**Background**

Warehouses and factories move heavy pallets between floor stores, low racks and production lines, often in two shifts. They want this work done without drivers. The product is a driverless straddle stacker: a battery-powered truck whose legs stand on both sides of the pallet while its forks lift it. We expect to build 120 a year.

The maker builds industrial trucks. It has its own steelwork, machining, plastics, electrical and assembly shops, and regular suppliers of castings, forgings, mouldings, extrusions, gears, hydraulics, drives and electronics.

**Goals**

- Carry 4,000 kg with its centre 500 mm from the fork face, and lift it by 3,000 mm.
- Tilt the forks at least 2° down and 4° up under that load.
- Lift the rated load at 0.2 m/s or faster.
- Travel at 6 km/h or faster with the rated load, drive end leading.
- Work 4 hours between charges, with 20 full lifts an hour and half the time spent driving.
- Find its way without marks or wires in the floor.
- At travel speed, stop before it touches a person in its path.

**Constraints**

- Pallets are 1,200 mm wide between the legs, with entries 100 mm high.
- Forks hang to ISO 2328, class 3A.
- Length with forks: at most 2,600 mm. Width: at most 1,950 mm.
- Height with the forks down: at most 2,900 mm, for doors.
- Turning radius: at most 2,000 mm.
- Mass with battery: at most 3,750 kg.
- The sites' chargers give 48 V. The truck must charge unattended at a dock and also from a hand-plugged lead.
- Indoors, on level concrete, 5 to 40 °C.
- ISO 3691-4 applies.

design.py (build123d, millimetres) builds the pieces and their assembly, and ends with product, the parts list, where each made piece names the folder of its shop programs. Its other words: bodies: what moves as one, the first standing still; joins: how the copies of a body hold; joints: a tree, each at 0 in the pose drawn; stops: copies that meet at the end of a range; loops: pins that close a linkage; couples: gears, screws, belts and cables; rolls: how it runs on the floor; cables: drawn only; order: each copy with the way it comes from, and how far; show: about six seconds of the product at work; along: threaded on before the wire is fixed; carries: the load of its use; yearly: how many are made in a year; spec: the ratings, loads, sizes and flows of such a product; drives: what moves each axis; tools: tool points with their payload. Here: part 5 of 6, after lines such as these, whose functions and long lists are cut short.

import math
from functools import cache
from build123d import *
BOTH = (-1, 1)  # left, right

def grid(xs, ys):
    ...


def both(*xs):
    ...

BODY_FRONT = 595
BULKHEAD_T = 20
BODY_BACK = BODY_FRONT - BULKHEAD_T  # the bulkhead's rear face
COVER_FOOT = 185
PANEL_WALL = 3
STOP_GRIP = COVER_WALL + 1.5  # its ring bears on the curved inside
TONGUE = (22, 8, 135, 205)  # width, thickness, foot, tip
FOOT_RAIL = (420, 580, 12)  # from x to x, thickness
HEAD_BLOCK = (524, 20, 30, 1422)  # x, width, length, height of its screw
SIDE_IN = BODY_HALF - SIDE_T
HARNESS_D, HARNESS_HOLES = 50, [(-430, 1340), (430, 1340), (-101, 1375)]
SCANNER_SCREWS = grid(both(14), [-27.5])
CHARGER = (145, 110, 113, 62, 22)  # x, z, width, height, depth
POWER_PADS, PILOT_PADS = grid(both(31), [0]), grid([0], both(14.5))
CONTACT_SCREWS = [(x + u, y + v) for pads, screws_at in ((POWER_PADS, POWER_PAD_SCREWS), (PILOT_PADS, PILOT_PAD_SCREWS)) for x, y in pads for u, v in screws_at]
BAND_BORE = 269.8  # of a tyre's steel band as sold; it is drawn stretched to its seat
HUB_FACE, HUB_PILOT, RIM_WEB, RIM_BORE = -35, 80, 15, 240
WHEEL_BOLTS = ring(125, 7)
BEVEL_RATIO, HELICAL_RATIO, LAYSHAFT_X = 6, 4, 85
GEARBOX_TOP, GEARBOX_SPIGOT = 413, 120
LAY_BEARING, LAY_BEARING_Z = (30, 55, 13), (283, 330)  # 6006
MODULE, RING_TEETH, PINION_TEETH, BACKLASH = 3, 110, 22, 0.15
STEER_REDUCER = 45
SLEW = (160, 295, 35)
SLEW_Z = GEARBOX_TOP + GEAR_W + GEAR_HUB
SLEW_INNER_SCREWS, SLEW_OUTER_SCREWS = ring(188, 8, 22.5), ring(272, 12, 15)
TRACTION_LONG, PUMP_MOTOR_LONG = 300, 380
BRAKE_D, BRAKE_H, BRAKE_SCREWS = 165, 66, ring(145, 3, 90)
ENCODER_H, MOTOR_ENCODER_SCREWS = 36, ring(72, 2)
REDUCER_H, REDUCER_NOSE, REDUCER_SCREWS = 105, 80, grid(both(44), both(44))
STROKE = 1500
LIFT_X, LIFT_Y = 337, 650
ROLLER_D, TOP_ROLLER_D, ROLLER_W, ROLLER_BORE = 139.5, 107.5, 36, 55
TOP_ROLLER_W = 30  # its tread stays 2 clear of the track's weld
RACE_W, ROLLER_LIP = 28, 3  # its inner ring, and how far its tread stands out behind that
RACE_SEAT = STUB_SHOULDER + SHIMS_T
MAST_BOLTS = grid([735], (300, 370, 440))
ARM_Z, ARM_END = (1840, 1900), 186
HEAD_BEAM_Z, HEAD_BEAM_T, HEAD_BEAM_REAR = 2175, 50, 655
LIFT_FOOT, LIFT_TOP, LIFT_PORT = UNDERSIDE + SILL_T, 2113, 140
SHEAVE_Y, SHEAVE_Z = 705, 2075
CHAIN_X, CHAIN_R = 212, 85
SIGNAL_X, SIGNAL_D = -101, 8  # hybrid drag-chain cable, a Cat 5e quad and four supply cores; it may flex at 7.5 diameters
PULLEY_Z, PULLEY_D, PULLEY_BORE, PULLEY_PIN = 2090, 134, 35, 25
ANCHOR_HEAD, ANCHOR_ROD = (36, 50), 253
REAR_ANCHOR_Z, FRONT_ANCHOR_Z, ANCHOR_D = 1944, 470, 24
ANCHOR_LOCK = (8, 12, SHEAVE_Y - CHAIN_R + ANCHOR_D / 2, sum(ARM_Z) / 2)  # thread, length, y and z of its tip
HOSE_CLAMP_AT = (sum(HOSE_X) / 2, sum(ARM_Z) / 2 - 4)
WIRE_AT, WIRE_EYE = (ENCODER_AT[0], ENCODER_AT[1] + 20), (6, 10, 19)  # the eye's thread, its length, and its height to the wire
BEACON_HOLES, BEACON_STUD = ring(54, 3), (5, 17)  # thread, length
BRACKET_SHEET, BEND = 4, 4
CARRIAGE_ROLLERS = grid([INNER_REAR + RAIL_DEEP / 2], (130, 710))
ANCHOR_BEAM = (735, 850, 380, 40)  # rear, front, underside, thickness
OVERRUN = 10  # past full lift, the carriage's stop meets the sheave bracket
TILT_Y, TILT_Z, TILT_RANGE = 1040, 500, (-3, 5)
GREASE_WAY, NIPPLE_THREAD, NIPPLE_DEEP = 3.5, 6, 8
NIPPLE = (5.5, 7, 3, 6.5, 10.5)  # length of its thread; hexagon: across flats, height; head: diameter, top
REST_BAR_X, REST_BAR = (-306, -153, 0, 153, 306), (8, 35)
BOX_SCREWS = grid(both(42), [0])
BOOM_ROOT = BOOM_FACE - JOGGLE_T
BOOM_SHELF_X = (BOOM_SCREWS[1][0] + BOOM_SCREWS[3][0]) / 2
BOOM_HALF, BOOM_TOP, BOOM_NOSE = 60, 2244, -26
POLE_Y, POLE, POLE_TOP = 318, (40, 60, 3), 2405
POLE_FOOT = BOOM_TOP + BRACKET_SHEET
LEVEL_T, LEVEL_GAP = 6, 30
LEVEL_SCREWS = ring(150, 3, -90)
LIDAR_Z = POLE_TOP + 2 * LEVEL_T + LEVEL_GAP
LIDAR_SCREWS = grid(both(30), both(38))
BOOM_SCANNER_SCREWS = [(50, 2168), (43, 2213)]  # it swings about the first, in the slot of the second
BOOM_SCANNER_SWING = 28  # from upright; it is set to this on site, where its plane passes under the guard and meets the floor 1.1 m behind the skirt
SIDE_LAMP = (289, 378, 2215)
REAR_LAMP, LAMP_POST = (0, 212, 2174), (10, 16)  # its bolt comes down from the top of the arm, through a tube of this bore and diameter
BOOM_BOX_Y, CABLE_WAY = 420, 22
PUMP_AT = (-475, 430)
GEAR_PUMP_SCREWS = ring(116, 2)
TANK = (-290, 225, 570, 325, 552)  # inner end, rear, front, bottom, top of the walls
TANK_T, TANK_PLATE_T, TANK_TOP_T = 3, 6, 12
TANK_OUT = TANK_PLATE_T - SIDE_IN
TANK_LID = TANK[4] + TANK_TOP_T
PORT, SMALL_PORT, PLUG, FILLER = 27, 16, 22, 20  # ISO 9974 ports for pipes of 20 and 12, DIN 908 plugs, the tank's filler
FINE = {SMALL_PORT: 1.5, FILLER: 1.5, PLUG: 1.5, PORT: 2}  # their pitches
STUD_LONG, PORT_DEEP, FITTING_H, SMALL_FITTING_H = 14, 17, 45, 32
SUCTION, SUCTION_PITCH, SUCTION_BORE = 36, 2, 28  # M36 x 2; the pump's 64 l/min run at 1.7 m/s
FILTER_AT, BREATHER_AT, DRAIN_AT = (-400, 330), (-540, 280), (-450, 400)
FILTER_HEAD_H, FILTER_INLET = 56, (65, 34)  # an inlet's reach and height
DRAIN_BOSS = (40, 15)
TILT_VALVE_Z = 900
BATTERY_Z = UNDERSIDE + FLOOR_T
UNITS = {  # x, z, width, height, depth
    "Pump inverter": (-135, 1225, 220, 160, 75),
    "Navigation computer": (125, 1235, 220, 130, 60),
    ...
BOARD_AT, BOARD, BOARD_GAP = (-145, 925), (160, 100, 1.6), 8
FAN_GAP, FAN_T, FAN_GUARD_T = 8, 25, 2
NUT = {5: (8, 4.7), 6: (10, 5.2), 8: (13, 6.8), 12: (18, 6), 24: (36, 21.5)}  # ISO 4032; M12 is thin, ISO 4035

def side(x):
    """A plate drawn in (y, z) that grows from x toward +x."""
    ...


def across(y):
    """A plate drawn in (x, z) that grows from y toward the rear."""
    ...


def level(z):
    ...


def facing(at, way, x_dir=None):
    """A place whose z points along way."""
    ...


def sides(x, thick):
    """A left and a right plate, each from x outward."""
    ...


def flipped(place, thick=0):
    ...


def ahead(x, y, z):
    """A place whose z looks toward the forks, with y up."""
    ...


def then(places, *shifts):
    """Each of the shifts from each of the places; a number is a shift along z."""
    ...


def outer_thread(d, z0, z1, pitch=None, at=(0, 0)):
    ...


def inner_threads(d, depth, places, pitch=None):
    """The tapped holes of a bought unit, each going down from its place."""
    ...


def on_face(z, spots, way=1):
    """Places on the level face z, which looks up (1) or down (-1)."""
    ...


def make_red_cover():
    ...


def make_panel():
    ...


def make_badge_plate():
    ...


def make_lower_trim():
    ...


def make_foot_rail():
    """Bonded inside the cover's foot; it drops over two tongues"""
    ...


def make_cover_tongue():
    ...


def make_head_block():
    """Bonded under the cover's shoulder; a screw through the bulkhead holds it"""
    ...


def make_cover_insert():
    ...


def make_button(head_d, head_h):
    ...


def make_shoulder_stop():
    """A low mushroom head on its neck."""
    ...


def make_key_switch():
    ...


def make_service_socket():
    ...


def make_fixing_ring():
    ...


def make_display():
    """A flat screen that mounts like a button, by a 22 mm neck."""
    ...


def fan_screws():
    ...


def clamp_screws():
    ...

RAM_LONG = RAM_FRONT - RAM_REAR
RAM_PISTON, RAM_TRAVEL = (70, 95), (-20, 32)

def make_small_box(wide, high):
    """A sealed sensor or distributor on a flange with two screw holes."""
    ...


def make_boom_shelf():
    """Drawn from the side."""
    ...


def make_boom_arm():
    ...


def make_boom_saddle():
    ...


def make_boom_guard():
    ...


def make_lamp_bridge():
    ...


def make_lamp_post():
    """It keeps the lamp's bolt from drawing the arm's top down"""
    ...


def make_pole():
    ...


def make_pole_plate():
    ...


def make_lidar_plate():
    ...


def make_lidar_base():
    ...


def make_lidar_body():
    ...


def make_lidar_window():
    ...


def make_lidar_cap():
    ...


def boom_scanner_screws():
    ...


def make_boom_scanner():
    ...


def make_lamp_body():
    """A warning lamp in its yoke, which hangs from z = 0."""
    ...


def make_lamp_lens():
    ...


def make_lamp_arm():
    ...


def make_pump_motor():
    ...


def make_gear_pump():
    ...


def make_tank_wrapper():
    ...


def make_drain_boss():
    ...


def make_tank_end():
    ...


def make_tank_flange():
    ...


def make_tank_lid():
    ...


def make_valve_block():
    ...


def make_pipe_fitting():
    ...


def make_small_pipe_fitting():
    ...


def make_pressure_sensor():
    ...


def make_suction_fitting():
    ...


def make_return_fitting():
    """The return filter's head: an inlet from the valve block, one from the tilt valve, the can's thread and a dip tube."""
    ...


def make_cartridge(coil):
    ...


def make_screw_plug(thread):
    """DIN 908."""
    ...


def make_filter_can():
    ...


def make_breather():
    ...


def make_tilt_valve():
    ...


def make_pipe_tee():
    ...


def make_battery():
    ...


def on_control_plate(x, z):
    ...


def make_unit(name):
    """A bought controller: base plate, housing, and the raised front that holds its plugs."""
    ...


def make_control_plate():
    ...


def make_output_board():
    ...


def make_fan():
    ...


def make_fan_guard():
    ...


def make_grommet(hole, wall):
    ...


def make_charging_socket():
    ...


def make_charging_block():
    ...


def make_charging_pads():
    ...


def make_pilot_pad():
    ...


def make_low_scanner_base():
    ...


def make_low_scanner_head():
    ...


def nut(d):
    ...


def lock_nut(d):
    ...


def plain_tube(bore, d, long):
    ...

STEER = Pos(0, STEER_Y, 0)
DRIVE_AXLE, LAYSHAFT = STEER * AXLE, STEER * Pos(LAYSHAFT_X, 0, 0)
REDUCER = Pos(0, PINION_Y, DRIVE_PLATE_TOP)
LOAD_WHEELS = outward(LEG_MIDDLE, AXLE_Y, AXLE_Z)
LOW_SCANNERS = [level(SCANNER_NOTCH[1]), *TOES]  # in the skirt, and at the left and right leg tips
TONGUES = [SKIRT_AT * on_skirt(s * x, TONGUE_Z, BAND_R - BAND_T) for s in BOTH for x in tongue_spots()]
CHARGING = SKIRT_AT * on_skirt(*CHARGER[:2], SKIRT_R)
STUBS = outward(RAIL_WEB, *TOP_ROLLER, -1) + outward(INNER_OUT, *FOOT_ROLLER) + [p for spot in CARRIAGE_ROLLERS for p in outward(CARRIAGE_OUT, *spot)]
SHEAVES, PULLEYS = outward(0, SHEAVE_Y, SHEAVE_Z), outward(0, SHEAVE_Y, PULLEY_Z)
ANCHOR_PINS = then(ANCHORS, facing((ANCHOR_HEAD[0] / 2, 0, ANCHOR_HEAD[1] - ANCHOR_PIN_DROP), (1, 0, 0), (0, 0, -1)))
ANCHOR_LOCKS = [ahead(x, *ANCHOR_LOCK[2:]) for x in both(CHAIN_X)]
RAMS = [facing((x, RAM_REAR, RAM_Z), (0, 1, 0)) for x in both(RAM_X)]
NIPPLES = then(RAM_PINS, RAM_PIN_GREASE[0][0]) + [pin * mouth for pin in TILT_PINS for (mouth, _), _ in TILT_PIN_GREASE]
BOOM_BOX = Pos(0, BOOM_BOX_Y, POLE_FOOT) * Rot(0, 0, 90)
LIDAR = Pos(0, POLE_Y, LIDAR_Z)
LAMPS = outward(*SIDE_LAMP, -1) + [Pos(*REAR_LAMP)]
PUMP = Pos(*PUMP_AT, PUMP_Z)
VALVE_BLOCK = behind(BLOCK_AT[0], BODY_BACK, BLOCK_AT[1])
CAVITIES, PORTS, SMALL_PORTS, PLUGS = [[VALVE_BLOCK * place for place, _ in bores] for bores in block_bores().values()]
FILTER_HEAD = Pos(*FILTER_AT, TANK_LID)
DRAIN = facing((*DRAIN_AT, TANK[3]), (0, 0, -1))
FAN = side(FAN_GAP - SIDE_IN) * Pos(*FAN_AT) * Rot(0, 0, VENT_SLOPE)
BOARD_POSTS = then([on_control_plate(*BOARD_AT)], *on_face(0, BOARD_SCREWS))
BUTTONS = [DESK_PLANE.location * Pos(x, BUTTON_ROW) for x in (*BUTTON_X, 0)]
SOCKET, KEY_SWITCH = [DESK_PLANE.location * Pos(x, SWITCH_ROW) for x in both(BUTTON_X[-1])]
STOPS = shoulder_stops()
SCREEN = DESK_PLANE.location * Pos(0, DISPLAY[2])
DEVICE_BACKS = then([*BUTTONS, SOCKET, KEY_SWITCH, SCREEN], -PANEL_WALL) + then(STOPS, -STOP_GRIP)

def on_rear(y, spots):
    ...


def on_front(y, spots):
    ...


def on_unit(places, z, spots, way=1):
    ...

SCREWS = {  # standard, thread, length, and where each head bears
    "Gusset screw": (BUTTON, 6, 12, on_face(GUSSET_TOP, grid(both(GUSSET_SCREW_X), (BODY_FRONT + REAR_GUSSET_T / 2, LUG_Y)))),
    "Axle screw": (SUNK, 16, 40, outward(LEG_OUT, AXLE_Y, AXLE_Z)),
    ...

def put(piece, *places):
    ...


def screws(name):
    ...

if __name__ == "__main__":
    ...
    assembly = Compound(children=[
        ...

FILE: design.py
        *put(make_boom_shelf(), *[side(x) for x in both(BOOM_SHELF_X)]),  # Boom shelf
        across(BOOM_ROOT) * make_boom_arm(),  # Boom arm-1
        across(BOOM_ROOT) * make_boom_saddle(),  # Boom saddle-1
        across(BOOM_NOSE) * make_boom_guard(),  # Boom guard-1
        Pos(*REAR_LAMP) * make_lamp_bridge(),  # Lamp bridge-1
        Pos(*REAR_LAMP) * level(BRACKET_SHEET) * make_lamp_post(),  # Lamp post-1
        Pos(0, POLE_Y, POLE_FOOT) * make_pole(),  # Pole-1
        Pos(0, POLE_Y, POLE_TOP) * make_pole_plate(),  # Pole plate-1
        facing((0, POLE_Y, POLE_FOOT), (0, 0, -1)) * make_grommet(CABLE_WAY, 2 * BRACKET_SHEET),  # Boom grommet-1
        Pos(0, POLE_Y, POLE_TOP) * make_grommet(CABLE_WAY, LEVEL_T),  # Pole grommet-1
        LIDAR * level(-LEVEL_T) * make_lidar_plate(),  # Lidar plate-1
        *put(nut(6), *on_unit([LIDAR], -LEVEL_T, LEVEL_SCREWS, -1)),  # Levelling nut
        *put(nut(6), *on_unit([LIDAR], POLE_TOP - LIDAR_Z, LEVEL_SCREWS, -1)),  # Levelling lock nut
        LIDAR * make_lidar_base(),  # Lidar base-1
        LIDAR * make_lidar_body(),  # Lidar body-1
        LIDAR * make_lidar_window(),  # Lidar window-1
        LIDAR * make_lidar_cap(),  # Lidar top-1
        Pos() * make_boom_scanner(),  # Boom scanner-1
        BOOM_BOX * make_small_box(40, 14),  # Boom distributor-1
        *put(lock_nut(5), *on_unit([BOOM_BOX], -2 * BRACKET_SHEET, BOX_SCREWS, -1)),  # Distributor nut
        *put(make_lamp_arm(), *flipped(level(SIDE_LAMP[2]))),  # Lamp arm
        *put(make_lamp_body(), *LAMPS),  # Lamp body
        *put(make_lamp_lens(), *LAMPS),  # Lamp lens

        side(-SIDE_IN) * make_tank_flange(),  # Tank flange-1
        side(TANK_OUT) * make_tank_wrapper(),  # Tank wrapper-1
        side(TANK[0] - TANK_T) * make_tank_end(),  # Tank end-1
        level(TANK[4]) * make_tank_lid(),  # Tank top-1
        DRAIN * make_drain_boss(),  # Drain boss-1
        DRAIN * level(DRAIN_BOSS[1]) * make_screw_plug(SMALL_PORT),  # Drain plug-1
        Pos(*PUMP_AT, TANK_LID) * make_suction_fitting(),  # Suction strainer-1
        FILTER_HEAD * level(FILTER_HEAD_H) * make_filter_can(),  # Oil filter-1
        Pos(*BREATHER_AT, TANK_LID) * make_breather(),  # Breather-1
        PUMP * make_pump_motor(),  # Pump motor-1
        PUMP * make_gear_pump(),  # Gear pump-1
        VALVE_BLOCK * make_valve_block(),  # Valve block-1
        CAVITIES[0] * make_cartridge(False),  # Relief valve-1
        CAVITIES[1] * make_cartridge(True),  # Lowering valve-1
        CAVITIES[2] * make_cartridge(False),  # Flow regulator-1
        CAVITIES[3] * make_cartridge(True),  # Lift valve-1
        CAVITIES[4] * make_cartridge(False),  # Check valve-1
        CAVITIES[5] * make_cartridge(True),  # Holding valve-1
        *put(make_screw_plug(PLUG), *PLUGS),  # Screw plug
        *put(make_pipe_fitting(), *PORTS),  # Pipe fitting
        SMALL_PORTS[0] * make_small_pipe_fitting(),  # Tilt feed fitting-1
        SMALL_PORTS[1] * make_pressure_sensor(),  # Pressure sensor-1
        FILTER_HEAD * make_return_fitting(),  # Return fitting-1
        ahead(0, BODY_FRONT, TILT_VALVE_Z) * make_tilt_valve(),  # Tilt valve-1
        Pos(0, LIFT_Y, LIFT_FOOT) * make_pipe_tee(),  # Pipe tee-1
        level(BATTERY_Z) * make_battery(),  # Battery-1
        across(BODY_BACK) * make_control_plate(),  # Control plate-1
        on_control_plate(*UNITS["Pump inverter"][:2]) * make_unit("Pump inverter"),  # Pump inverter-1
        on_control_plate(*UNITS["Navigation computer"][:2]) * make_unit("Navigation computer"),  # Navigation computer-1
        on_control_plate(*UNITS["Converter"][:2]) * make_unit("Converter"),  # Converter-1
        on_control_plate(*UNITS["Contactor"][:2]) * make_unit("Contactor"),  # Contactor-1
        on_control_plate(*UNITS["Main fuse"][:2]) * make_unit("Main fuse"),  # Main fuse-1
        on_control_plate(*UNITS["Branch fuses"][:2]) * make_unit("Branch fuses"),  # Branch fuses-1
        on_control_plate(*UNITS["Safety controller"][:2]) * make_unit("Safety controller"),  # Safety controller-1
        on_control_plate(*UNITS["Radio switch"][:2]) * make_unit("Radio switch"),  # Radio switch-1
        on_control_plate(*UNITS["Steering drive"][:2]) * make_unit("Steering drive"),  # Steering drive-1
        on_control_plate(*UNITS["Horn"][:2]) * make_unit("Horn"),  # Horn-1
        on_control_plate(*UNITS["Traction inverter"][:2]) * make_unit("Traction inverter"),  # Traction inverter-1
        on_control_plate(*BOARD_AT) * level(BOARD_GAP) * make_output_board(),  # Output board-1
        *put(plain_tube(3.2, 6, BOARD_GAP), *BOARD_POSTS),  # Board spacer
        FAN * make_fan(),  # Fan-1
        *put(make_fan_guard(), *then([FAN], 0, FAN_T + FAN_GUARD_T)),  # Fan guard
        *put(make_grommet(HARNESS_D, BULKHEAD_T), *on_rear(BODY_FRONT, HARNESS_HOLES)),  # Harness grommet
        *put(plain_tube(4.3, 8, FAN_GAP - FAN_GUARD_T), *on_unit([side(-SIDE_IN)], 0, fan_screws())),  # Fan spacer
        side(SIDE_IN) * make_charging_socket(),  # Charging socket-1
        CHARGING * make_charging_block(),  # Charging block-1
        *put(make_charging_pads(), *on_unit([CHARGING], CHARGER[4], POWER_PADS)),  # Charging pads
        *put(make_pilot_pad(), *on_unit([CHARGING], CHARGER[4], PILOT_PADS)),  # Pilot pad
        *put(make_low_scanner_base(), *LOW_SCANNERS),  # Low scanner base
        *put(make_low_scanner_head(), *then(LOW_SCANNERS, Pos(0, -24))),  # Low scanner head

        Pos() * make_red_cover(),  # Red cover-1
        Pos() * make_panel(),  # Panel-1
        Pos() * make_badge_plate(),  # Badge plate-1
        Pos() * make_lower_trim(),  # Lower trim-1
        *put(make_cover_tongue(), *then(TONGUES, -TONGUE[1])),  # Cover tongue

        *put(make_foot_rail(), *flipped(level(COVER_FOOT), FOOT_RAIL[2])),  # Foot rail
        *put(make_head_block(), *sides(HEAD_BLOCK[0] - HEAD_BLOCK[1] / 2, HEAD_BLOCK[1])),  # Head block
        *put(make_cover_insert(), *on_front(BODY_BACK, grid(both(HEAD_BLOCK[0]), [HEAD_BLOCK[3]]))),  # Cover insert
        BUTTONS[0] * make_button(24, 14),  # Mode button-1
        BUTTONS[1] * make_button(24, 14),  # Reset button-1
        BUTTONS[2] * make_button(24, 14),  # Halt button-1
        BUTTONS[3] * make_button(24, 14),  # Start button-1
        BUTTONS[4] * make_button(40, 38),  # Emergency stop-1
        SOCKET * make_service_socket(),  # Service socket-1
        KEY_SWITCH * make_key_switch(),  # Key switch-1
        *put(make_shoulder_stop(), *STOPS),  # Shoulder stop
        SCREEN * make_display(),  # Display-1
        *put(make_fixing_ring(), *DEVICE_BACKS),  # Fixing ring

        *screws("Gusset screw"),  # Gusset screw
        *screws("Axle screw"),  # Axle screw
        *screws("Toe screw"),  # Toe screw
        *screws("Tongue screw"),  # Tongue screw
        *screws("Cover screw"),  # Cover screw
        *screws("Wheel bolt"),  # Wheel bolt
        *screws("Inner slew screw"),  # Inner slew screw
        *screws("Outer slew screw"),  # Outer slew screw
        *screws("Drive plate screw"),  # Drive plate screw
        *screws("Motor screw"),  # Motor screw
        *screws("Brake screw"),  # Brake screw
        *screws("Encoder screw"),  # Encoder screw
        *screws("Reducer screw"),  # Reducer screw
        *screws("Pinion screw"),  # Pinion screw
        *screws("Zero mark screw"),  # Zero mark screw
        *screws("Guard screw"),  # Guard screw
        *screws("Pad screw"),  # Pad screw
        *screws("Mast bolt"),  # Mast bolt
        *screws("Mast pin screw"),  # Mast pin screw
        *screws("Tie plate screw"),  # Tie plate screw
        *screws("Rod screw"),  # Rod screw
        *screws("Clamp screw"),  # Clamp screw
        *screws("Pulley screw"),  # Pulley screw
        *screws("Long pulley screw"),  # Long pulley screw
        *screws("Hanger screw"),  # Hanger screw
        *screws("Hose clamp screw"),  # Hose clamp screw
        *screws("Carriage clamp screw"),  # Carriage clamp screw
        *screws("Lug screw"),  # Lug screw
        *screws("Tensioner screw"),  # Tensioner screw
        *screws("Height encoder screw"),  # Height encoder screw
        *screws("Bracket screw"),  # Bracket screw
        *screws("Keeper screw"),  # Keeper screw
        *screws("Tilt pin screw"),  # Tilt pin screw
        *screws("Backrest bolt"),  # Backrest bolt
        *screws("Junction screw"),  # Junction screw
        *screws("Sensor screw"),  # Sensor screw
        *screws("Boom screw"),  # Boom screw
        *screws("Boom root screw"),  # Boom root screw
        *screws("Lamp screw"),  # Lamp screw
        *screws("Rear lamp bolt"),  # Rear lamp bolt
        *screws("Boom scanner screw"),  # Boom scanner screw
        *screws("Distributor screw"),  # Distributor screw
        *screws("Levelling screw"),  # Levelling screw
        *screws("Lidar screw"),  # Lidar screw
        *screws("Tank screw"),  # Tank screw
        *screws("Pump screw"),  # Pump screw
        *screws("Gear pump screw"),  # Gear pump screw
        *screws("Valve block screw"),  # Valve block screw
        *screws("Tilt valve screw"),  # Tilt valve screw
        *screws("Tee screw"),  # Tee screw
        *screws("Battery screw"),  # Battery screw
        *screws("Control plate screw"),  # Control plate screw
        *screws("Unit screw"),  # Unit screw
        *screws("Board screw"),  # Board screw
        *screws("Fan screw"),  # Fan screw
        *screws("Socket screw"),  # Socket screw
        *screws("Contact screw"),  # Contact screw
        *screws("Charging block screw"),  # Charging block screw
        *screws("Low scanner screw"),  # Low scanner screw
    ])


# ---------------------------------------------------------------- bill of materials
S235, S355, C45, CRMO = "mild steel S235", "structural steel S355", "steel C45", "alloy steel 42CrMo4"
ALU, ALU_SHEET, POM = "aluminium 6061-T6", "aluminium 5052-H32", "acetal (POM)"
GREY, BLACK, ZINC, DARK = "#3f454d paint", "#1c1d20 paint", "zinc steel", "blackened steel"
CASE, AMBER = "#1b1c1f plastic", "#b06a14 plastic"


def made(count, material, finish=GREY, **more):
    return count, {"material": material, "finish": finish, **more}


def bought(count, what, grams, finish="steel", material="steel", **more):
    return count, {"bought": what, "grams": grams, "finish": finish, "material": material, **more}


def standard(count, what):
    return count, {"bought": what}


def tapped_in(d, depth, spots, z=0, way=1):
    return inner_threads(d, depth, on_face(z, spots, way))


def panel_device(count, what, finish, panel=PANEL_WALL):
    return bought(count, what, 35, finish, "PA6", threads=outer_thread(22, 0, -panel - 12, 1))


def grommet(count, hole, wall, grams):
    return bought(count, f"rubber grommet for a {hole} mm hole, {wall} mm panel", grams, "black rubber", "rubber EPDM")


def port_part(count, what, grams, finish=ZINC, thread=PORT, long=STUD_LONG):
    return bought(count, f"{what}, M{thread} x {FINE[thread]}", grams, finish, threads=outer_thread(thread, 0, -long, FINE[thread]))


GEARBOX = "helical-bevel wheel drive gearbox 24:1, 3,000 kg wheel load"
SLEWING = "sealed four-point slewing bearing 160 x 295 x 35"
MOTOR = "AC traction motor 48 V 8 kW, 30 N m at 2,600 rpm, 78 N m peak"
SPRING_BRAKE = "spring-applied motor brake 80 N m, 48 V 55 W"
SERVO = "servo motor 48 V 1 kW, 3.2 N m, with 4.5 N m spring-applied brake, absolute encoder and planetary reducer 45:1"
LIFT_RAM = "single-acting hydraulic cylinder 65/45 x 1500, 200 bar, with burst valve"
TILT_RAM = "double-acting hydraulic cylinder 63/35 x 52, 200 bar, with load-holding valves"
NAVIGATOR = "navigation lidar 360 degrees, Ethernet, 24 V 8 W"
FORK_ARM = "forged fork arm 50 x 150 x 1070, ISO 2328 class 3A, 2,250 kg, with sensor pocket and cable groove"
CHARGE_PLATE = "charging contact plate 48 V 150 A, with two power pads and two pilot pads"
LOW_SCANNER = "compact safety laser scanner 24 V 4 W, 270 degrees, 4 m protective field, two safe outputs"
BEACON, INDICATOR, LAMP = "LED flashing beacon 24 V 5 W", "LED direction indicator 24 V 2 W", "LED warning line lamp 24 V 12 W"
SHEAVE_ROLLERS = "sealed double-row cylindrical roller bearing SL04 5010, 50 x 80 x 40"
TOP_ROLLERS, MAST_ROLLERS = [f"sealed mast roller {ROLLER_BORE} x {d} x {wide}" for d, wide in ((TOP_ROLLER_D, TOP_ROLLER_W), (ROLLER_D, ROLLER_W))]
POPPET = "solenoid poppet cartridge, normally closed from side to nose, 110 l/min, 4 bar at 64 l/min"
CABLE_TENSIONER = "cable tensioner with its grip, 60 N"
PARTS = {
    "Bulkhead": made(1, S355), "Left side plate": made(1, S355), "Right side plate": made(1, S355),
    "Skirt": made(1, S235), "Skirt band": made(1, S235), "Floor plate": made(2, S355), "Drive bearer": made(2, S355),
    "Pump shelf": made(1, S355), "Mast cheek": made(2, S355), "Cylinder sill": made(1, S355),
    "Front gusset": made(2, S355), "Rear gusset": made(2, S355), "Root sole": made(2, S355), "Cover lug": made(2, S235), "Gusset cover": made(2, S235),
    "Leg shell": made(2, S235), "Leg web": made(2, S355), "Leg sole": made(2, S355), "Leg end": made(2, S355), "Toe plate": made(2, S355),
    "Left leg nose": made(1, "cast steel"), "Right leg nose": made(1, "cast steel"),
    "Inner wheel cheek": made(2, S355), "Outer wheel cheek": made(2, S355), "Hood side": made(4, S235), "Hood skin": made(2, S235), "Edge rail": made(2, S355),
    "Safety edge": bought(2, "rubber safety contact edge, 24 V, 8k2 end resistor", 1300, "black rubber", "rubber EPDM"),
    "Toe shelf": made(2, S355),
    "Load tyre": bought(2, f"press-on polyurethane tyre 330 x 125 on a steel band of {BAND_BORE} bore, 3,500 kg", 9000, AMBER),
    "Load wheel centre": made(2, "cast iron"),
    "Wheel bearing outer ring": bought(4, "ball bearing 6310-2RS", 650), "Wheel bearing inner ring": bought(4, "ball bearing 6310-2RS", 430),
    "Bearing spacer": made(2, S355, DARK), "Wheel spacer": made(4, S355, DARK), "Load axle": made(2, CRMO, DARK),

    "Drive tyre": bought(1, f"press-on polyurethane tyre 343 x 135 on a steel band of {BAND_BORE} bore, 3,800 kg", 10500, AMBER),
    "Drive rim": made(1, "cast iron"),
    "Gearbox housing": bought(1, GEARBOX, 42000, BLACK, "cast iron", threads=tapped_in(10, 24, SLEW_INNER_SCREWS, GEARBOX_TOP)),
    "Wheel hub": bought(1, GEARBOX, 12000, threads=tapped_in(12, 20, WHEEL_BOLTS, HUB_FACE, -1)),
    "Hub bearing cup": bought(2, GEARBOX, 400), "Hub bearing cone": bought(2, GEARBOX, 500), "Hub seal": bought(1, GEARBOX, 40, "black rubber", "rubber NBR"),
    "Layshaft": bought(1, GEARBOX, 3400), "Layshaft bearing outer ring": bought(2, GEARBOX, 70), "Layshaft bearing inner ring": bought(2, GEARBOX, 50),
    "Input pinion": bought(1, GEARBOX, 700),
    "Ring gear": made(1, C45, "steel"), "Steering pinion": made(1, CRMO, "steel"), "Drive plate": made(1, S355), "Rear gear guard": made(1, S235), "Front gear guard": made(1, S235),
    "Slew outer ring": bought(1, SLEWING, 6500, threads=tapped_in(12, SLEW[2], SLEW_OUTER_SCREWS, SLEW[2])), "Slew inner ring": bought(1, SLEWING, 4800),
    "Traction stator": bought(1, MOTOR, 46000, "aluminium", threads=tapped_in(8, 16, BRAKE_SCREWS, TRACTION_LONG)), "Traction rotor": bought(1, MOTOR, 19000),
    "Brake body": bought(1, SPRING_BRAKE, 7000, ZINC, threads=tapped_in(4, 10, MOTOR_ENCODER_SCREWS, BRAKE_H)), "Brake disc": bought(1, SPRING_BRAKE, 500),
    "Motor encoder": bought(1, "hollow-shaft safety encoder, sine and cosine, 1024 lines, 24 V", 250, CASE, "aluminium"),
    "Steering reducer": bought(1, SERVO, 4800), "Steering motor": bought(1, SERVO, 3600, BLACK), "Steering rotor": bought(1, SERVO, 900),
    "Steering shaft": bought(1, SERVO, 2400, threads=tapped_in(10, 24, [(0, 0)], 1, -1)),
    "Pinion washer": bought(1, "end washer 11 x 42 x 4", 40, ZINC),
    "Zero switch": bought(1, "inductive switch M12 x 1, 24 V", 45, threads=outer_thread(12, 20, -65, 1)), "Zero switch nut": standard(1, "ISO4035 M12x1"),

    "Left outer rail": made(1, S355), "Right outer rail": made(1, S355), "Mid tie": made(1, S355), "Tie plate": made(1, S235), "Tie pad": made(1, S235),
    **{f"{hand} upper tie": made(1, "cast steel", threads=tapped_in(ANCHOR_D, ARM_Z[1] - ARM_Z[0], [(s * CHAIN_X, SHEAVE_Y - CHAIN_R)], ARM_Z[1]) + inner_threads(ANCHOR_LOCK[0], 13, then([lock], 13)))
       for hand, s, lock in zip(("Left", "Right"), BOTH, ANCHOR_LOCKS)},
    "Top bar": made(1, S355), "Cable lug": made(2, S235), "Hose tab": made(2, S235),
    "Hose clamp": bought(2, "twin hose clamp 12 mm with tapped steel plate", 45, CASE, "PP", threads=tapped_in(5, 8, [(0, 0)])),
    "Clamp pad": made(2, S235, "#b9bdc2 paint"), "Clamp arm": made(2, S235, "#b9bdc2 paint"), "Mast pin": made(2, CRMO, ZINC), "Roller stub": made(8, S355, "steel"), "Thrust pad": made(8, "phosphor bronze", "bronze"), "Slide pad": made(2, "phosphor bronze", "bronze"),
    "Mast pin shims": bought(2, "shim rings DIN 988 40 x 50, pack of 2", 11), "Mast bolt shims": bought(2 * len(MAST_BOLTS), "slotted steel shims 50 x 50 for M20, pack of 2", 27),
    "Pad shims": bought(8, "shim rings DIN 988 55 x 68, pack of 2", 20),
    "Top roller": bought(2, TOP_ROLLERS, 900), "Top roller inner ring": bought(2, TOP_ROLLERS, 510),
    "Mast roller": bought(6, MAST_ROLLERS, 2700), "Mast roller inner ring": bought(6, MAST_ROLLERS, 510),
    "Left inner rail": made(1, S355), "Right inner rail": made(1, S355), "Track bar": made(2, "wear steel 450 HB"), "Head beam": made(1, S355), "Inner tie": made(2, S355),
    "Head rib": made(1, S355), "Head gusset": made(2, S355), "Sensor tab": made(1, S235), "Hanger block": made(2, S235), "Hose keeper": made(1, S235),
    "Sheave bracket": made(2, S355), "Pin hanger": made(2, S235), "Sheave pin": made(2, S355, "steel"),
    "Sheave circlip": bought(2, "shaft circlip DIN 471 50 x 2, groove 47 x 2.15", 9.8, DARK, "spring steel"),
    "Pulley washer": bought(1, "end washer 10.5 x 34 x 4", 26, ZINC),
    "Chain sheave": made(2, C45, DARK),
    "Sheave bearing outer ring": bought(2, SHEAVE_ROLLERS, 420), "Sheave bearing inner ring": bought(2, SHEAVE_ROLLERS, 320),
    "Pulley sleeve": made(2, C45, "steel"), "Hose pulley": made(2, POM, "#d8dadc plastic"), "Cable pulley sleeve": made(1, C45, "steel"), "Cable pulley": made(1, POM, "#d8dadc plastic"),
    "Lift barrel": bought(2, LIFT_RAM, 33000, GREY), "Lift rod": bought(2, LIFT_RAM, 25000, "chrome"), "Rod head": bought(2, LIFT_RAM, 1300, GREY, threads=tapped_in(16, 36, [(0, 0)], HEAD_BEAM_Z)),
    "Cylinder clamp": bought(2, "band clamp for an 80 mm tube, with tapped foot", 1300, ZINC, threads=inner_threads(8, 12, clamp_screws())),
    "Chain anchor": made(4, CRMO, DARK, threads=outer_thread(ANCHOR_D, -8, -ANCHOR_ROD)), "Chain end": bought(4, "leaf chain BL646, 127 kN, end links", 130, DARK),
    "Anchor pin": bought(4, "hardened anchor pin for leaf chain BL646, with head and groove", 17, DARK), "Anchor clip": standard(4, "DIN6799 6"),
    "Setting nut": standard(2, "ISO4032 M24"), "Anchor nut": standard(2, "ISO4032 M24"), "Anchor lock nut": standard(2, "ISO4032 M24"), "Anchor set screw": standard(2, "ISO4026 M8x12"),
    "Tensioner lug": made(1, S235),
    "Cable tensioner": bought(1, CABLE_TENSIONER, 110, ZINC, threads=tapped_in(6, 14, [(0, 0)], 0, -1)), "Cable grip": bought(1, CABLE_TENSIONER, 25, CASE, "PA6"),
    "Height encoder": bought(1, "draw-wire encoder 4 m, CANopen Safety, 24 V", 900, BLACK, "aluminium"),
    "Wire eye": bought(1, "eye bolt M6 x 10 with collar", 9, ZINC, threads=outer_thread(WIRE_EYE[0], 0, -WIRE_EYE[1])),
    "Beacon bracket": made(2, S235), "Indicator bracket": made(2, S355),
    "Beacon base": bought(2, BEACON, 170, CASE, "ABS", threads=[stud for spot in BEACON_HOLES for stud in outer_thread(BEACON_STUD[0], 0, -BEACON_STUD[1], at=spot)]),
    "Beacon lens": bought(2, BEACON, 90, "#d0280f plastic", "PC"), "Beacon nut": standard(2 * len(BEACON_HOLES), "ISO7040 M5"),
    "Indicator body": bought(2, INDICATOR, 120, CASE, "ABS", threads=outer_thread(8, 0, -14)), "Indicator lens": bought(4, INDICATOR, 25, "#7a2a10 plastic", "PC"),
    "Indicator nut": standard(2, "ISO4032 M8"),

    "Carriage plate": made(2, S355), "Top beam": made(1, S355), "Anchor beam": made(1, S355), "Low beam": made(1, S355), "Ram lug": made(8, S355),
    "Junction box": bought(1, "safety input module 24 V 3 W with Ethernet hub: hybrid trunk, a powered camera port, four IO-Link and safe inputs", 160, CASE, "PA6"),
    "Carriage hose clamp": bought(2, "twin hose clamp 12 mm with cover plate", 40, CASE, "PP"),
    "Grease nipple": bought(len(NIPPLES), "grease nipple M6, DIN 71412 A, straight", 3.1, ZINC, threads=outer_thread(NIPPLE_THREAD, 0, -NIPPLE[0])),
    "Tilt barrel": bought(2, TILT_RAM, 4800, BLACK), "Tilt rod": bought(2, TILT_RAM, 1700, "chrome"),
    "Ram pin": made(4, CRMO, DARK), "Tilt pin": made(2, CRMO, DARK),
    "Tilt lug": made(4, S355), "Tilt bush": bought(4, "wrapped bronze bush 40 x 44 x 30", 68, "bronze", "phosphor bronze"),
    "Upper fork bar": made(1, S355), "Lower fork bar": made(1, S355), "Stile": made(4, S355),
    "Fork": bought(2, FORK_ARM, 88000, BLACK), "Fork pin": bought(2, "fork locking pin, ISO 2328 class 3", 140, ZINC),
    "Tip sensor": bought(2, "photoelectric fork-tip sensor 24 V", 20, CASE, "PC"),
    "Backrest hoop": made(1, S235), "Backrest rail": made(1, S235), "Backrest bar": made(len(REST_BAR_X), S235), "Backrest post": made(2, S235), "Camera bracket": made(1, S235), "Camera visor": made(1, S235),
    "Pallet camera": bought(1, "3D pallet camera, Ethernet, 24 V 6 W", 230, BLACK, "aluminium"), "Tilt sensor": bought(1, "inclination sensor, IO-Link, 24 V", 120, CASE, "PA6"),
    "Pallet switch": bought(1, "photoelectric pallet switch 24 V", 50, CASE, "PA6"),

    "Boom plate": made(1, S235), "Boom pad": made(1, S235), "Boom shelf": made(2, S235), "Boom arm": made(1, S235), "Boom saddle": made(1, S235), "Boom guard": made(1, S235), "Lamp bridge": made(1, S235), "Lamp post": made(1, S235),
    "Pole": made(1, S235), "Pole plate": made(1, S235), "Lidar plate": made(1, S235), "Levelling nut": standard(3, "ISO4032 M6"), "Levelling lock nut": standard(3, "ISO4032 M6"), "Lamp arm": made(2, S355),
    "Lidar base": bought(1, NAVIGATOR, 260, "#1d3fb0 paint", "aluminium", threads=tapped_in(5, 12, LIDAR_SCREWS, 0, -1)), "Lidar body": bought(1, NAVIGATOR, 420, BLACK, "aluminium"),
    "Lidar window": bought(1, NAVIGATOR, 130, "#7a3414 plastic", "PC"), "Lidar top": bought(1, NAVIGATOR, 60, CASE, "PC"),
    "Boom scanner": bought(1, "safety laser scanner 24 V 5 W", 1200, CASE, "aluminium", threads=inner_threads(5, 10, boom_scanner_screws())),
    "Boom distributor": bought(1, "M12 lamp distributor 24 V 4 A, 3 ports", 90, CASE, "PA6"), "Distributor nut": standard(2, "ISO7040 M5"),
    "Lamp body": bought(3, LAMP, 650, BLACK, "aluminium", threads=tapped_in(8, 14, [(0, 0)])), "Lamp lens": bought(3, LAMP, 30, "#6b6a52 plastic", "PC"),

    "Tank flange": made(1, S235), "Tank wrapper": made(1, S235), "Tank end": made(1, S235), "Tank top": made(1, S235), "Drain boss": made(1, S235),
    "Drain plug": port_part(1, "magnetic drain plug DIN 908", 24, thread=SMALL_PORT, long=12),
    "Suction strainer": bought(1, "suction strainer with hose tail, M36 x 2", 480, ZINC, threads=outer_thread(SUCTION, 0, -STUD_LONG, SUCTION_PITCH)),
    "Oil filter": port_part(1, "spin-on filter can 10 um, 80 l/min", 600, BLACK),
    "Breather": port_part(1, "filler breather", 90, BLACK, FILLER),
    "Pump motor": bought(1, "AC pump motor 48 V 20 kW at 15% duty, 2,900 rpm", 78000, "aluminium", threads=tapped_in(10, 20, GEAR_PUMP_SCREWS, -4, -1)),
    "Gear pump": bought(1, "hydraulic gear pump 23 cm3, 200 bar", 5500, "aluminium"),
    "Valve block": made(1, ALU, "aluminium"),
    "Relief valve": port_part(1, "differential-area relief cartridge, inlet at the side, 110 l/min, set to 180 bar at 64 l/min", 360),
    "Check valve": port_part(1, "poppet check cartridge, free from nose to side, 110 l/min, 2.5 bar at 64 l/min", 260),
    "Lift valve": port_part(1, f"{POPPET}, 24 V 20 W", 620, BLACK), "Holding valve": port_part(1, f"{POPPET}, with manual override, 24 V 20 W", 640, BLACK),
    "Flow regulator": port_part(1, "pressure-compensated flow regulator cartridge, from nose to side, fixed at 64 l/min", 300),
    "Lowering valve": port_part(1, "proportional poppet cartridge, normally closed from side to nose, 110 l/min, with manual override, 24 V 26 W", 660, BLACK),
    "Pressure sensor": port_part(1, "two-channel pressure sensor 250 bar, CANopen Safety, 24 V", 90, "steel", SMALL_PORT),
    "Screw plug": port_part(len(PLUGS), "screw plug DIN 908 with soft seal, 400 bar", 50, thread=PLUG),
    "Pipe fitting": port_part(len(PORTS), "stud coupling for a 20 x 2 pipe, ISO 9974", 190),
    "Tilt feed fitting": port_part(1, "stud coupling for a 12 x 1.5 pipe, ISO 9974", 55, thread=SMALL_PORT),
    "Return fitting": bought(1, "return filter head with bypass, two inlets and dip tube, M36 x 2", 900, "aluminium", "aluminium",
                             threads=outer_thread(SUCTION, 0, -STUD_LONG, SUCTION_PITCH) + inner_threads(PORT, PORT_DEEP, [level(FILTER_HEAD_H)], FINE[PORT])),
    "Tilt valve": bought(1, "4/3 proportional valve with pressure compensator, 4.4 l/min, on its subplate, 24 V 30 W, 200 bar", 4500, BLACK), "Pipe tee": bought(1, "flanged hydraulic tee, 200 bar", 1400, ZINC),
    "Battery": bought(1, "lithium iron phosphate battery 48 V 404 Ah with CAN management unit, charge pilot, protection and thermistors", 280000, BLACK),
    "Control plate": made(1, ALU_SHEET, "aluminium"),
    "Pump inverter": bought(1, "AC motor inverter 48 V 650 A with 500 A fuse and precharge by its key input, CAN", 3200, CASE, "aluminium"),
    "Navigation computer": bought(1, "navigation controller 24 V 25 W", 1400, BLACK, "aluminium"),
    "Converter": bought(1, "isolated converter 48 V to 24 V 15 A", 900, "aluminium", "aluminium"),
    "Contactor": bought(1, "sealed main contactor switch 48 V 800 A, 1,200 A for 30 s, with mirror contact, coil 24 V", 850, CASE, "PA6"),
    "Main fuse": bought(1, "fuse 750 A 80 V in its holder", 200, CASE, "PA6"),
    "Branch fuses": bought(1, "fuse block with fuses 15 A and 80 A, 80 V, and four separate ways with 4 A fuses for the controls", 150, CASE, "PA6"),
    "Safety controller": bought(1, "safety controller with Ethernet and CANopen Safety 24 V 6 W", 450, "#e8b820 plastic", "PC"),
    "Radio switch": bought(1, "Wi-Fi client with five switched Ethernet ports 24 V 6 W", 400, BLACK, "aluminium"),
    "Steering drive": bought(1, "servo drive 48 V 70 A, CAN", 800, BLACK, "aluminium"),
    "Horn": bought(1, "warning sounder 24 V 6 W", 90, CASE, "ABS"),
    "Traction inverter": bought(1, "AC motor inverter 48 V 450 A with 300 A fuse and precharge by its key input, CAN", 3200, CASE, "aluminium"),
    "Output board": made(1, "FR4", "green"), "Board spacer": bought(4, "spacer sleeve 3.2 x 6 x 8", 0.2, "white plastic", "PA6"),
    "Fan": bought(1, "fan 120 x 120 x 25, 24 V 5 W", 170, CASE, "PBT-GF30"), "Fan spacer": bought(4, "spacer sleeve 4.3 x 8 x 6", 0.3, "white plastic", "PA6"),
    "Fan guard": bought(2, "finger guard 120 x 120", 20, CASE, "PA6"),
    "Harness grommet": grommet(3, HARNESS_D, BULKHEAD_T, 14), "Boom grommet": grommet(1, CABLE_WAY, 2 * BRACKET_SHEET, 3), "Pole grommet": grommet(1, CABLE_WAY, LEVEL_T, 3),
    "Charging socket": bought(1, "charging socket 48 V 160 A with pilot contacts", 380, CASE, "PA6"),
    "Charging block": bought(1, CHARGE_PLATE, 260, CASE, "PA6", threads=tapped_in(4, 11, CONTACT_SCREWS, CHARGER[4])),
    "Charging pads": bought(2, CHARGE_PLATE, 36, "brass", "brass"), "Pilot pad": bought(2, CHARGE_PLATE, 24, "brass", "brass"),
    "Low scanner base": bought(3, LOW_SCANNER, 80, "#1d3fb0 plastic", "PC", threads=tapped_in(5, 12, SCANNER_SCREWS, 0, -1)), "Low scanner head": bought(3, LOW_SCANNER, 50, CASE, "PC"),

    "Red cover": made(1, "ABS", "#f2230f plastic"), "Panel": made(1, "ABS", "#46505e plastic"),
    "Badge plate": made(1, "ABS", "#39404a plastic"), "Lower trim": made(1, "ABS", "#39404a plastic"),
    "Cover tongue": made(4, S235, ZINC), "Foot rail": made(2, "ABS", CASE), "Head block": made(2, "ABS", CASE), "Cover insert": standard(2, "INSERT M6x12"),
    "Mode button": panel_device(1, "push button 22 mm, black", CASE), "Reset button": panel_device(1, "push button 22 mm, blue", "#1d3fb0 plastic"),
    "Halt button": panel_device(1, "push button 22 mm, red", "#d02828 plastic"), "Start button": panel_device(1, "push button 22 mm, green", "#18a878 plastic"),
    "Emergency stop": panel_device(1, "emergency stop button 22 mm", "#d02828 plastic"), "Shoulder stop": panel_device(2, "emergency stop button 22 mm, low head", "#b81c1c plastic", STOP_GRIP),
    "Service socket": panel_device(1, "service socket 22 mm with cap", CASE), "Key switch": panel_device(1, "key switch 22 mm", CASE),
    "Display": bought(1, "touch display 24 V 4 W, 22 mm mounting", 180, "#2a2d33 plastic", "PC", threads=outer_thread(22, 0, -PANEL_WALL - 12, 1)),
    "Fixing ring": bought(len(DEVICE_BACKS), "fixing ring M22 x 1", 3, CASE, "PA6", threads=inner_threads(22, 8, [Pos()], 1)),

    **{name: standard(len(places), f"{kind} M{d}x{long}") for name, (kind, d, long, places) in SCREWS.items()},
    "Axle screw": bought(2, "countersunk socket screw M16 x 40, 10.9", 72, GREY, threads=outer_thread(16, -9, -40))}


def copies(*names):
    """Every copy of these pieces, left before right. A name with its number is that one copy."""
    found = []
    for name in names:
        if name in PARTS:
            found += [f"{name}-{k + 1}" for k in range(PARTS[name][0])]
        else:
            found += [name] if name[-1].isdigit() else [f"{hand} {name.lower()}-1" for hand in ("Left", "Right")]
    return found


def some(name, *numbers):
    return [f"{name}-{k}" for k in numbers]


def joined(how, first, *others):
    """Joins of one piece to others, left to left and right to right."""
    ours, found = copies(first) if isinstance(first, str) else first, []
    for other in others:
        theirs = copies(other) if isinstance(other, str) else other
        found += [[ours[k % len(ours)], theirs[k % len(theirs)], how] for k in range(max(len(ours), len(theirs)))]
    return found


# ---------------------------------------------------------------- what moves
X, Y, Z = [1, 0, 0], [0, 1, 0], [0, 0, 1]
HANDS = {"left": 1, "right": 2}
ROLLER_BODIES = [f"{hand} {kind} roller" for kind in ("top", "foot", "lower carriage", "upper carriage") for hand in HANDS]
ROLLER_ON = ["chassis"] * 2 + ["inner mast"] * 2 + ["carriage"] * 4
STUB_PARTS = ("Roller stub", "Pad shims", "Thrust pad", "Pad screw")
ANCHOR_PARTS = ("Chain anchor", "Chain end", "Anchor pin", "Anchor clip")
BODIES = {
    "chassis": [],
    "steering": copies("Gearbox housing", "Hub bearing cup", "Hub seal", "Layshaft bearing outer ring", "Ring gear", "Zero mark screw", "Slew inner ring", "Inner slew screw"),
    "drive wheel": copies("Wheel hub", "Hub bearing cone", "Drive rim", "Drive tyre", "Wheel bolt"),
    "layshaft": copies("Layshaft", "Layshaft bearing inner ring"),
    "traction rotor": copies("Traction rotor", "Input pinion", "Brake disc"),
    "steering pinion": copies("Steering shaft", "Steering pinion", "Pinion washer", "Pinion screw"),
    "steering rotor": copies("Steering rotor"),
    **{f"{hand} load wheel": [f"Load tyre-{k}", f"Load wheel centre-{k}", *some("Wheel bearing outer ring", 2 * k - 1, 2 * k)] for hand, k in HANDS.items()},
    "inner mast": copies(
        "Inner rail", "Track bar", "Head beam", "Head rib", "Head gusset", "Inner tie", "Sensor tab", "Sheave bracket", "Hanger block", "Pin hanger", "Hose keeper", "Hanger screw", "Sheave pin", "Sheave circlip",
        "Sheave bearing inner ring", "Pulley sleeve", "Cable pulley sleeve", "Pulley washer", "Pulley screw", "Long pulley screw", "Lift rod", "Rod head", "Rod screw",
        *[c for name in STUB_PARTS for c in some(name, 3, 4)], *some("Mast roller inner ring", 1, 2)),
    **{f"{hand} sheave": [f"Chain sheave-{k}", f"Sheave bearing outer ring-{k}"] for hand, k in HANDS.items()},
    **{f"{hand} hose pulley": [f"Hose pulley-{k}"] for hand, k in HANDS.items()},
    "cable pulley": copies("Cable pulley"),
    **{body: [roller] for body, roller in zip(ROLLER_BODIES, copies("Top roller", "Mast roller"))},
    "carriage": copies(
        "Carriage plate", "Top beam", "Anchor beam", "Low beam", "Wire eye", "Junction box", "Junction screw", "Carriage hose clamp", "Carriage clamp screw", "Tilt pin", "Tilt pin screw", "Setting nut", "Anchor nut", "Anchor lock nut",
        *some("Ram lug", 1, 2, 3, 4), *some("Ram pin", 1, 2), *some("Keeper screw", 1, 2), *some("Grease nipple", 1, 2, 5, 6, 7, 8), *some("Mast roller inner ring", 3, 4, 5, 6),
        *[c for name in STUB_PARTS for c in some(name, 5, 6, 7, 8)], *[c for name in ANCHOR_PARTS for c in some(name, 3, 4)]),
    "fork frame": copies(
        "Upper fork bar", "Lower fork bar", "Stile", "Tilt lug", "Tilt bush", "Fork", "Fork pin", "Tip sensor", "Backrest hoop", "Backrest rail", "Backrest bar",
        "Backrest post", "Backrest bolt", "Camera bracket", "Camera visor", "Pallet camera", "Tilt sensor", "Pallet switch", "Sensor screw",
        *some("Ram lug", 5, 6, 7, 8), *some("Ram pin", 3, 4), *some("Keeper screw", 3, 4), *some("Grease nipple", 3, 4)),
    "boom scanner": copies("Boom scanner", "Boom scanner screw"),
    **{f"{hand} tilt {part}": [f"Tilt {part}-{k}"] for hand, k in HANDS.items() for part in ("barrel", "rod")}}


def joint(name, on, place, axis, moves=None, kind="hinge", **more):
    return {"name": name, "type": kind, "on": on, "moves": moves or name, "at": list(place.position), "axis": axis, **more}


JOINTS = [
    joint("steering", "chassis", STEER * level(SLEW_Z + SLEW[2] / 2), Z, range=[-90, 90]),
    joint("traction", "steering", DRIVE_AXLE, X, "drive wheel"),
    joint("layshaft", "steering", LAYSHAFT * level(LAY_BEARING_Z[1]), Z),
    joint("traction rotor", "steering", STEER * level(GEARBOX_TOP), Z),
    joint("steering pinion", "chassis", REDUCER, Z),
    joint("steering rotor", "chassis", REDUCER * level(REDUCER_H), Z),
    joint("lift", "chassis", Pos(0, LIFT_Y, HEAD_BEAM_Z), Z, "inner mast", "slide", range=[0, STROKE]),
    joint("carriage", "inner mast", Pos(0, *CARRIAGE_ROLLERS[1]), Z, kind="slide", range=[0, STROKE + OVERRUN]),
    joint("tilt", "carriage", Pos(0, TILT_Y, TILT_Z), X, "fork frame", range=list(TILT_RANGE)),
    *[joint(f"{hand} tilt barrel", "carriage", ram, X, range=[-5, 5]) for hand, ram in zip(HANDS, RAMS)],
    *[joint(f"{hand} tilt rod", f"{hand} tilt barrel", ram * level(RAM_LONG), Y, kind="slide", range=list(RAM_TRAVEL)) for hand, ram in zip(HANDS, RAMS)],
    *[joint(f"{hand} load wheel", "chassis", LOAD_WHEELS[k - 1], X) for hand, k in HANDS.items()],
    *[joint(f"{hand} sheave", "inner mast", SHEAVES[k - 1] * level(CHAIN_X), X) for hand, k in HANDS.items()],
    *[joint(f"{hand} hose pulley", "inner mast", PULLEYS[k - 1] * level(HOSE_CLAMP_AT[0]), X) for hand, k in HANDS.items()],
    joint("scanner aim", "chassis", Pos(0, *BOOM_SCANNER_SCREWS[0]), [-1, 0, 0], "boom scanner", range=[0, BOOM_SCANNER_SWING], holds_by=["Boom scanner screw-2", "Boom arm-1"]),
    joint("cable pulley", "inner mast", Pos(SIGNAL_X, SHEAVE_Y, PULLEY_Z), X),
    *[joint(body, on, stub * level(RACE_SEAT + RACE_W / 2), X) for body, on, stub in zip(ROLLER_BODIES, ROLLER_ON, STUBS)]]

COUPLES = [
    {"follows": "layshaft", "drive": "traction", "ratio": BEVEL_RATIO, "between": copies("Layshaft", "Wheel hub"), "unit": True},
    {"follows": "traction rotor", "drive": "layshaft", "ratio": -HELICAL_RATIO, "between": copies("Input pinion", "Layshaft"), "unit": True},
    {"follows": "steering pinion", "drive": "steering", "ratio": -RING_TEETH / PINION_TEETH, "between": copies("Steering pinion", "Ring gear")},
    {"follows": "steering rotor", "drive": "steering pinion", "ratio": STEER_REDUCER, "between": copies("Steering rotor", "Steering shaft"), "unit": True},
    {"follows": "carriage", "drive": "lift", "ratio": 1, "cable": True}]  # the cables are two leaf chains

JOINS = [
    *joined("weld", "Bulkhead", "Side plate", "Floor plate", "Drive bearer", "Pump shelf", "Mast cheek", "Cylinder sill", "Rear gusset"),
    *joined("weld", "Floor plate", "Side plate", "Drive bearer", "Skirt band"),
    *joined("weld", "Skirt", "Skirt band"),  # in stitches, so that it keeps its bow
    *joined("weld", "Pump shelf", "Left side plate"),
    *joined("weld", "Mast cheek", "Cylinder sill", "Rear gusset", "Front gusset", "Root sole"),
    *joined("weld", "Front gusset", "Root sole", "Cover lug", "Leg web", "Leg shell"),
    *joined("weld", "Rear gusset", "Root sole", "Leg web", "Leg shell"),
    *joined("weld", "Leg sole", "Leg web", "Leg shell", "Root sole", "Leg end", "Side plate"),
    *joined("weld", "Leg web", "Leg shell", "Leg end", "Side plate"),
    *joined("weld", "Leg shell", "Leg end", "Leg nose", "Edge rail"), *joined("weld", "Leg nose", "Side plate", "Edge rail"),
    *joined("weld", "Inner wheel cheek", "Leg end", "Toe plate", some("Hood side", 1, 2)),
    *joined("weld", "Outer wheel cheek", "Leg end", "Toe plate", some("Hood side", 3, 4), "Edge rail"),
    *joined("weld", "Toe plate", "Toe shelf"),
    *joined("weld", "Hood skin", "Hood side"), *joined("glue", "Safety edge", "Edge rail"),
    *joined("press", "Load wheel centre", "Load tyre", some("Wheel bearing outer ring", 1, 3), some("Wheel bearing outer ring", 2, 4)),
    *joined("press", "Drive rim", "Drive tyre"),
    *joined("weld", "Outer rail", "Mid tie", "Upper tie", "Clamp pad", some("Roller stub", 1, 2)), *joined("weld", "Clamp pad", "Clamp arm"),
    *joined("press", "Outer rail", "Slide pad"), *joined("weld", "Upper tie", "Top bar", "Hose tab", "Cable lug"), *joined("weld", "Tie plate", "Tie pad"),
    *joined("weld", "Inner rail", "Track bar", "Head beam", "Head rib", "Head gusset", "Inner tie-1", "Inner tie-2", some("Roller stub", 3, 4)), *joined("weld", "Left inner rail", "Sensor tab"),
    *joined("weld", "Sheave bracket", "Head beam", "Head rib", "Head gusset", "Sheave pin"), *joined("weld", "Head beam", "Head rib", "Head gusset", "Hanger block"),
    *joined("weld", "Pin hanger-1", "Hose keeper"),
    *joined("press", "Chain sheave", "Sheave bearing outer ring"), *joined("snap", "Sheave circlip", "Sheave pin"),
    *joined("clamp", "Cylinder clamp", "Lift barrel"), *joined("weld", "Lift rod", "Rod head"),
    *joined("press", "Input pinion", "Traction rotor"),  # the motor's splined shaft slides into the pinion
    *joined("rests", "Fork pin", "Fork"),  # a spring in the hook holds the pin down in its notch
    *joined("weld", "Carriage plate", "Top beam", "Anchor beam", "Low beam", some("Roller stub", 5, 6, 7, 8)),
    *joined("weld", "Low beam", some("Ram lug", 1, 2, 3, 4)), *joined("weld", "Lower fork bar", "Stile", some("Ram lug", 5, 6, 7, 8)),
    *joined("weld", "Upper fork bar", "Stile", "Tilt lug"), *joined("press", "Tilt lug", "Tilt bush"), *joined("glue", "Fork", "Tip sensor"),
    *joined("weld", "Backrest hoop", "Backrest rail", "Backrest bar", "Backrest post"), *joined("weld", "Backrest rail", "Backrest bar"),
    *joined("weld", "Camera bracket", "Camera visor", "Backrest post-1"),
    *joined("weld", "Boom arm", "Boom pad", "Boom saddle", "Boom guard", "Lamp bridge", "Lamp post"), *joined("weld", "Boom pad", "Boom plate", "Boom saddle"), *joined("weld", "Boom saddle", "Pole"), *joined("weld", "Pole", "Pole plate"),
    *joined("weld", "Tank wrapper", "Tank flange", "Tank end", "Tank top", "Drain boss"), *joined("weld", "Tank top", "Tank flange", "Tank end"),
    *joined("glue", "Red cover", "Panel", "Badge plate", "Lower trim", "Foot rail", "Head block"), *joined("press", "Head block", "Cover insert")]  # the inserts are melted in

# ---------------------------------------------------------------- order of assembly
# Wheel cheeks, tilt lugs and each pair of ram lugs are welded on a mandrel. Each weldment is drilled in line and coated once it is whole, before anything is fitted to it.
# Drive, pump, control plate and battery go in from the rear, and come out that way with the cover off; the battery after the charging socket.
ABOVE, BELOW, FRONT, REAR, LEFT, RIGHT = (0, 0, 1), (0, 0, -1), (0, 1, 0), (0, -1, 0), (-1, 0, 0), (1, 0, 0)


def first(*names):
    return [{"put": copies(*names)}]


def fit(way, travel, *names):
    """One step for each piece, or for each list of pieces that go in together."""
    return [{"put": [name] if name[0] == "@" else copies(*[name] if isinstance(name, str) else name), "from": list(way), "travel": travel} for name in names]


def fit_sideways(travel, *names):
    """Left and right copies in turn, from outside or, with a negative travel, from the middle."""
    return [{"put": copies(*[name] if isinstance(name, str) else name)[k::2], "from": [math.copysign(1, s * travel), 0, 0], "travel": abs(travel)} for name in names for k, s in enumerate(BOTH)]


def along(places, names, travel):
    """Copies that come down the z axes of their places; those of one direction share a step."""
    ways = {}
    for place, name in zip(places, names):
        ways.setdefault(tuple(round(v, 5) + 0 for v in Plane(place).z_dir), []).append(name)
    return [{"put": group, "from": list(way), "travel": travel} for way, group in ways.items()]


def screw_in(name, *numbers, further=5):
    _, _, long, places = SCREWS[name]
    numbers = numbers or range(1, len(places) + 1)
    return along([places[k - 1] for k in numbers], some(name, *numbers), long + further)


def aside(name, *steps):
    return [{"group": name, "steps": [step for run in steps for step in run]}]


def by_path(name, *moves):
    return [{"put": [name] if name[0] == "@" else copies(name), "path": [list(move) for move in moves]}]


def rollers_on(*numbers):
    races = list(zip(copies("Top roller", "Mast roller"), copies("Top roller inner ring", "Mast roller inner ring")))
    stubs = [STUBS[k - 1] for k in numbers]
    steps = along(stubs, some("Roller stub", *numbers), 30) + along(stubs, some("Pad shims", *numbers), 35)
    steps += [step for k in numbers for step in fit(Plane(STUBS[k - 1]).z_dir, 40, races[k - 1])]
    return steps + along(stubs, some("Thrust pad", *numbers), 20) + screw_in("Pad screw", *numbers)


def load_wheel(hand, k):
    out, into = ((LEFT, RIGHT), (RIGHT, LEFT))[k - 1]
    rings = lambda n: [f"Wheel bearing {part} ring-{n}" for part in ("outer", "inner")]
    return [*aside(f"{hand} wheel", first(f"Load wheel centre-{k}"), fit(out, 140, f"Load tyre-{k}"), fit(into, 50, rings(2 * k - 1)), fit(out, 110, f"Bearing spacer-{k}"), fit(out, 50, rings(2 * k)),
                   fit(into, 20, f"Wheel spacer-{2 * k - 1}"), fit(out, 20, f"Wheel spacer-{2 * k}")),
            *fit(BELOW, 300, f"@{hand} wheel"), *fit(into, 190, f"Load axle-{k}")]


def inner_upright(hand, k):
    """The track bar is welded on in short runs from the middle outward. On the press, the upright is then straightened to 0.3 in 2 m both ways, before any cross member is welded to it."""
    return aside(f"{hand} upright", first(f"{hand.title()} inner rail"), fit((LEFT, RIGHT)[k - 1], 50, f"Track bar-{k}"))


def sheave_set(hand, k):
    out, into = ((LEFT, RIGHT), (RIGHT, LEFT))[k - 1]
    return [*aside(f"{hand} chain sheave", first(f"Chain sheave-{k}"), fit(out, 50, [f"Sheave bearing {part} ring-{k}" for part in ("outer", "inner")])),
            *fit(into, 52, f"@{hand} chain sheave"), *fit(into, 12, f"Sheave circlip-{k}")]


def hose_pulley(hand, k):
    return aside(f"{hand} pulley", first(f"Pulley sleeve-{k}"), fit((RIGHT, LEFT)[k - 1], 50, f"Hose pulley-{k}")) + fit(BELOW, 160, f"@{hand} pulley")


def ram_pins(*numbers):
    """Each with its nipple, from the middle outward."""
    inward = lambda k: (RIGHT, LEFT)[(k - 1) % 2]
    return [step for k in numbers for step in aside(f"ram pin {k}", first(f"Ram pin-{k}"), fit(inward(k), 10, f"Grease nipple-{k}")) + fit(inward(k), 80, f"@ram pin {k}")]

def anchor(k, *more):
    return aside(f"anchor {k}", first(f"Chain anchor-{k}"), fit(ABOVE, 40, f"Chain end-{k}"), along(ANCHOR_PINS[k - 1:k], [f"Anchor pin-{k}"], 45), fit(ABOVE, 15, f"Anchor clip-{k}"), *more) + fit(ABOVE, 230, f"@anchor {k}")


def front_anchor(k):
    bare = ANCHOR_BEAM[2] - FRONT_ANCHOR_Z + ANCHOR_ROD + 2
    return [*anchor(k + 2, fit(BELOW, 240, f"Setting nut-{k}")), *by_path(f"Anchor nut-{k}", (0, 0, -bare), (0, 200, 0)), *by_path(f"Anchor lock nut-{k}", (0, 0, NUT[ANCHOR_D][1] - bare), (0, 200, 0))]


DEVICES = ("Mode button", "Reset button", "Halt button", "Start button", "Emergency stop", "Service socket", "Key switch", "Display", "Shoulder stop")
CHASSIS_STEPS = [
    first("Bulkhead"), fit_sideways(50, "Side plate"), fit(REAR, 600, "Floor plate", "Drive bearer", "Pump shelf"), fit(REAR, 150, "Skirt band", "Skirt"),
    fit(FRONT, 350, "Mast cheek", "Cylinder sill", "Rear gusset", "Root sole", "Front gusset"), fit(ABOVE, 30, "Cover lug"),
    fit_sideways(250, "Leg sole", "Leg web", "Leg shell", "Leg nose"), fit(FRONT, 380, "Leg end", "Inner wheel cheek", "Outer wheel cheek", "Toe plate", "Toe shelf"),
    fit(ABOVE, 110, "Hood side", "Hood skin"), fit_sideways(450, "Edge rail", "Safety edge"),
    *[load_wheel(hand, k) for hand, k in HANDS.items()], screw_in("Axle screw"), fit(ABOVE, 60, (*some("Low scanner base", 2, 3), *some("Low scanner head", 2, 3))), screw_in("Toe screw")]
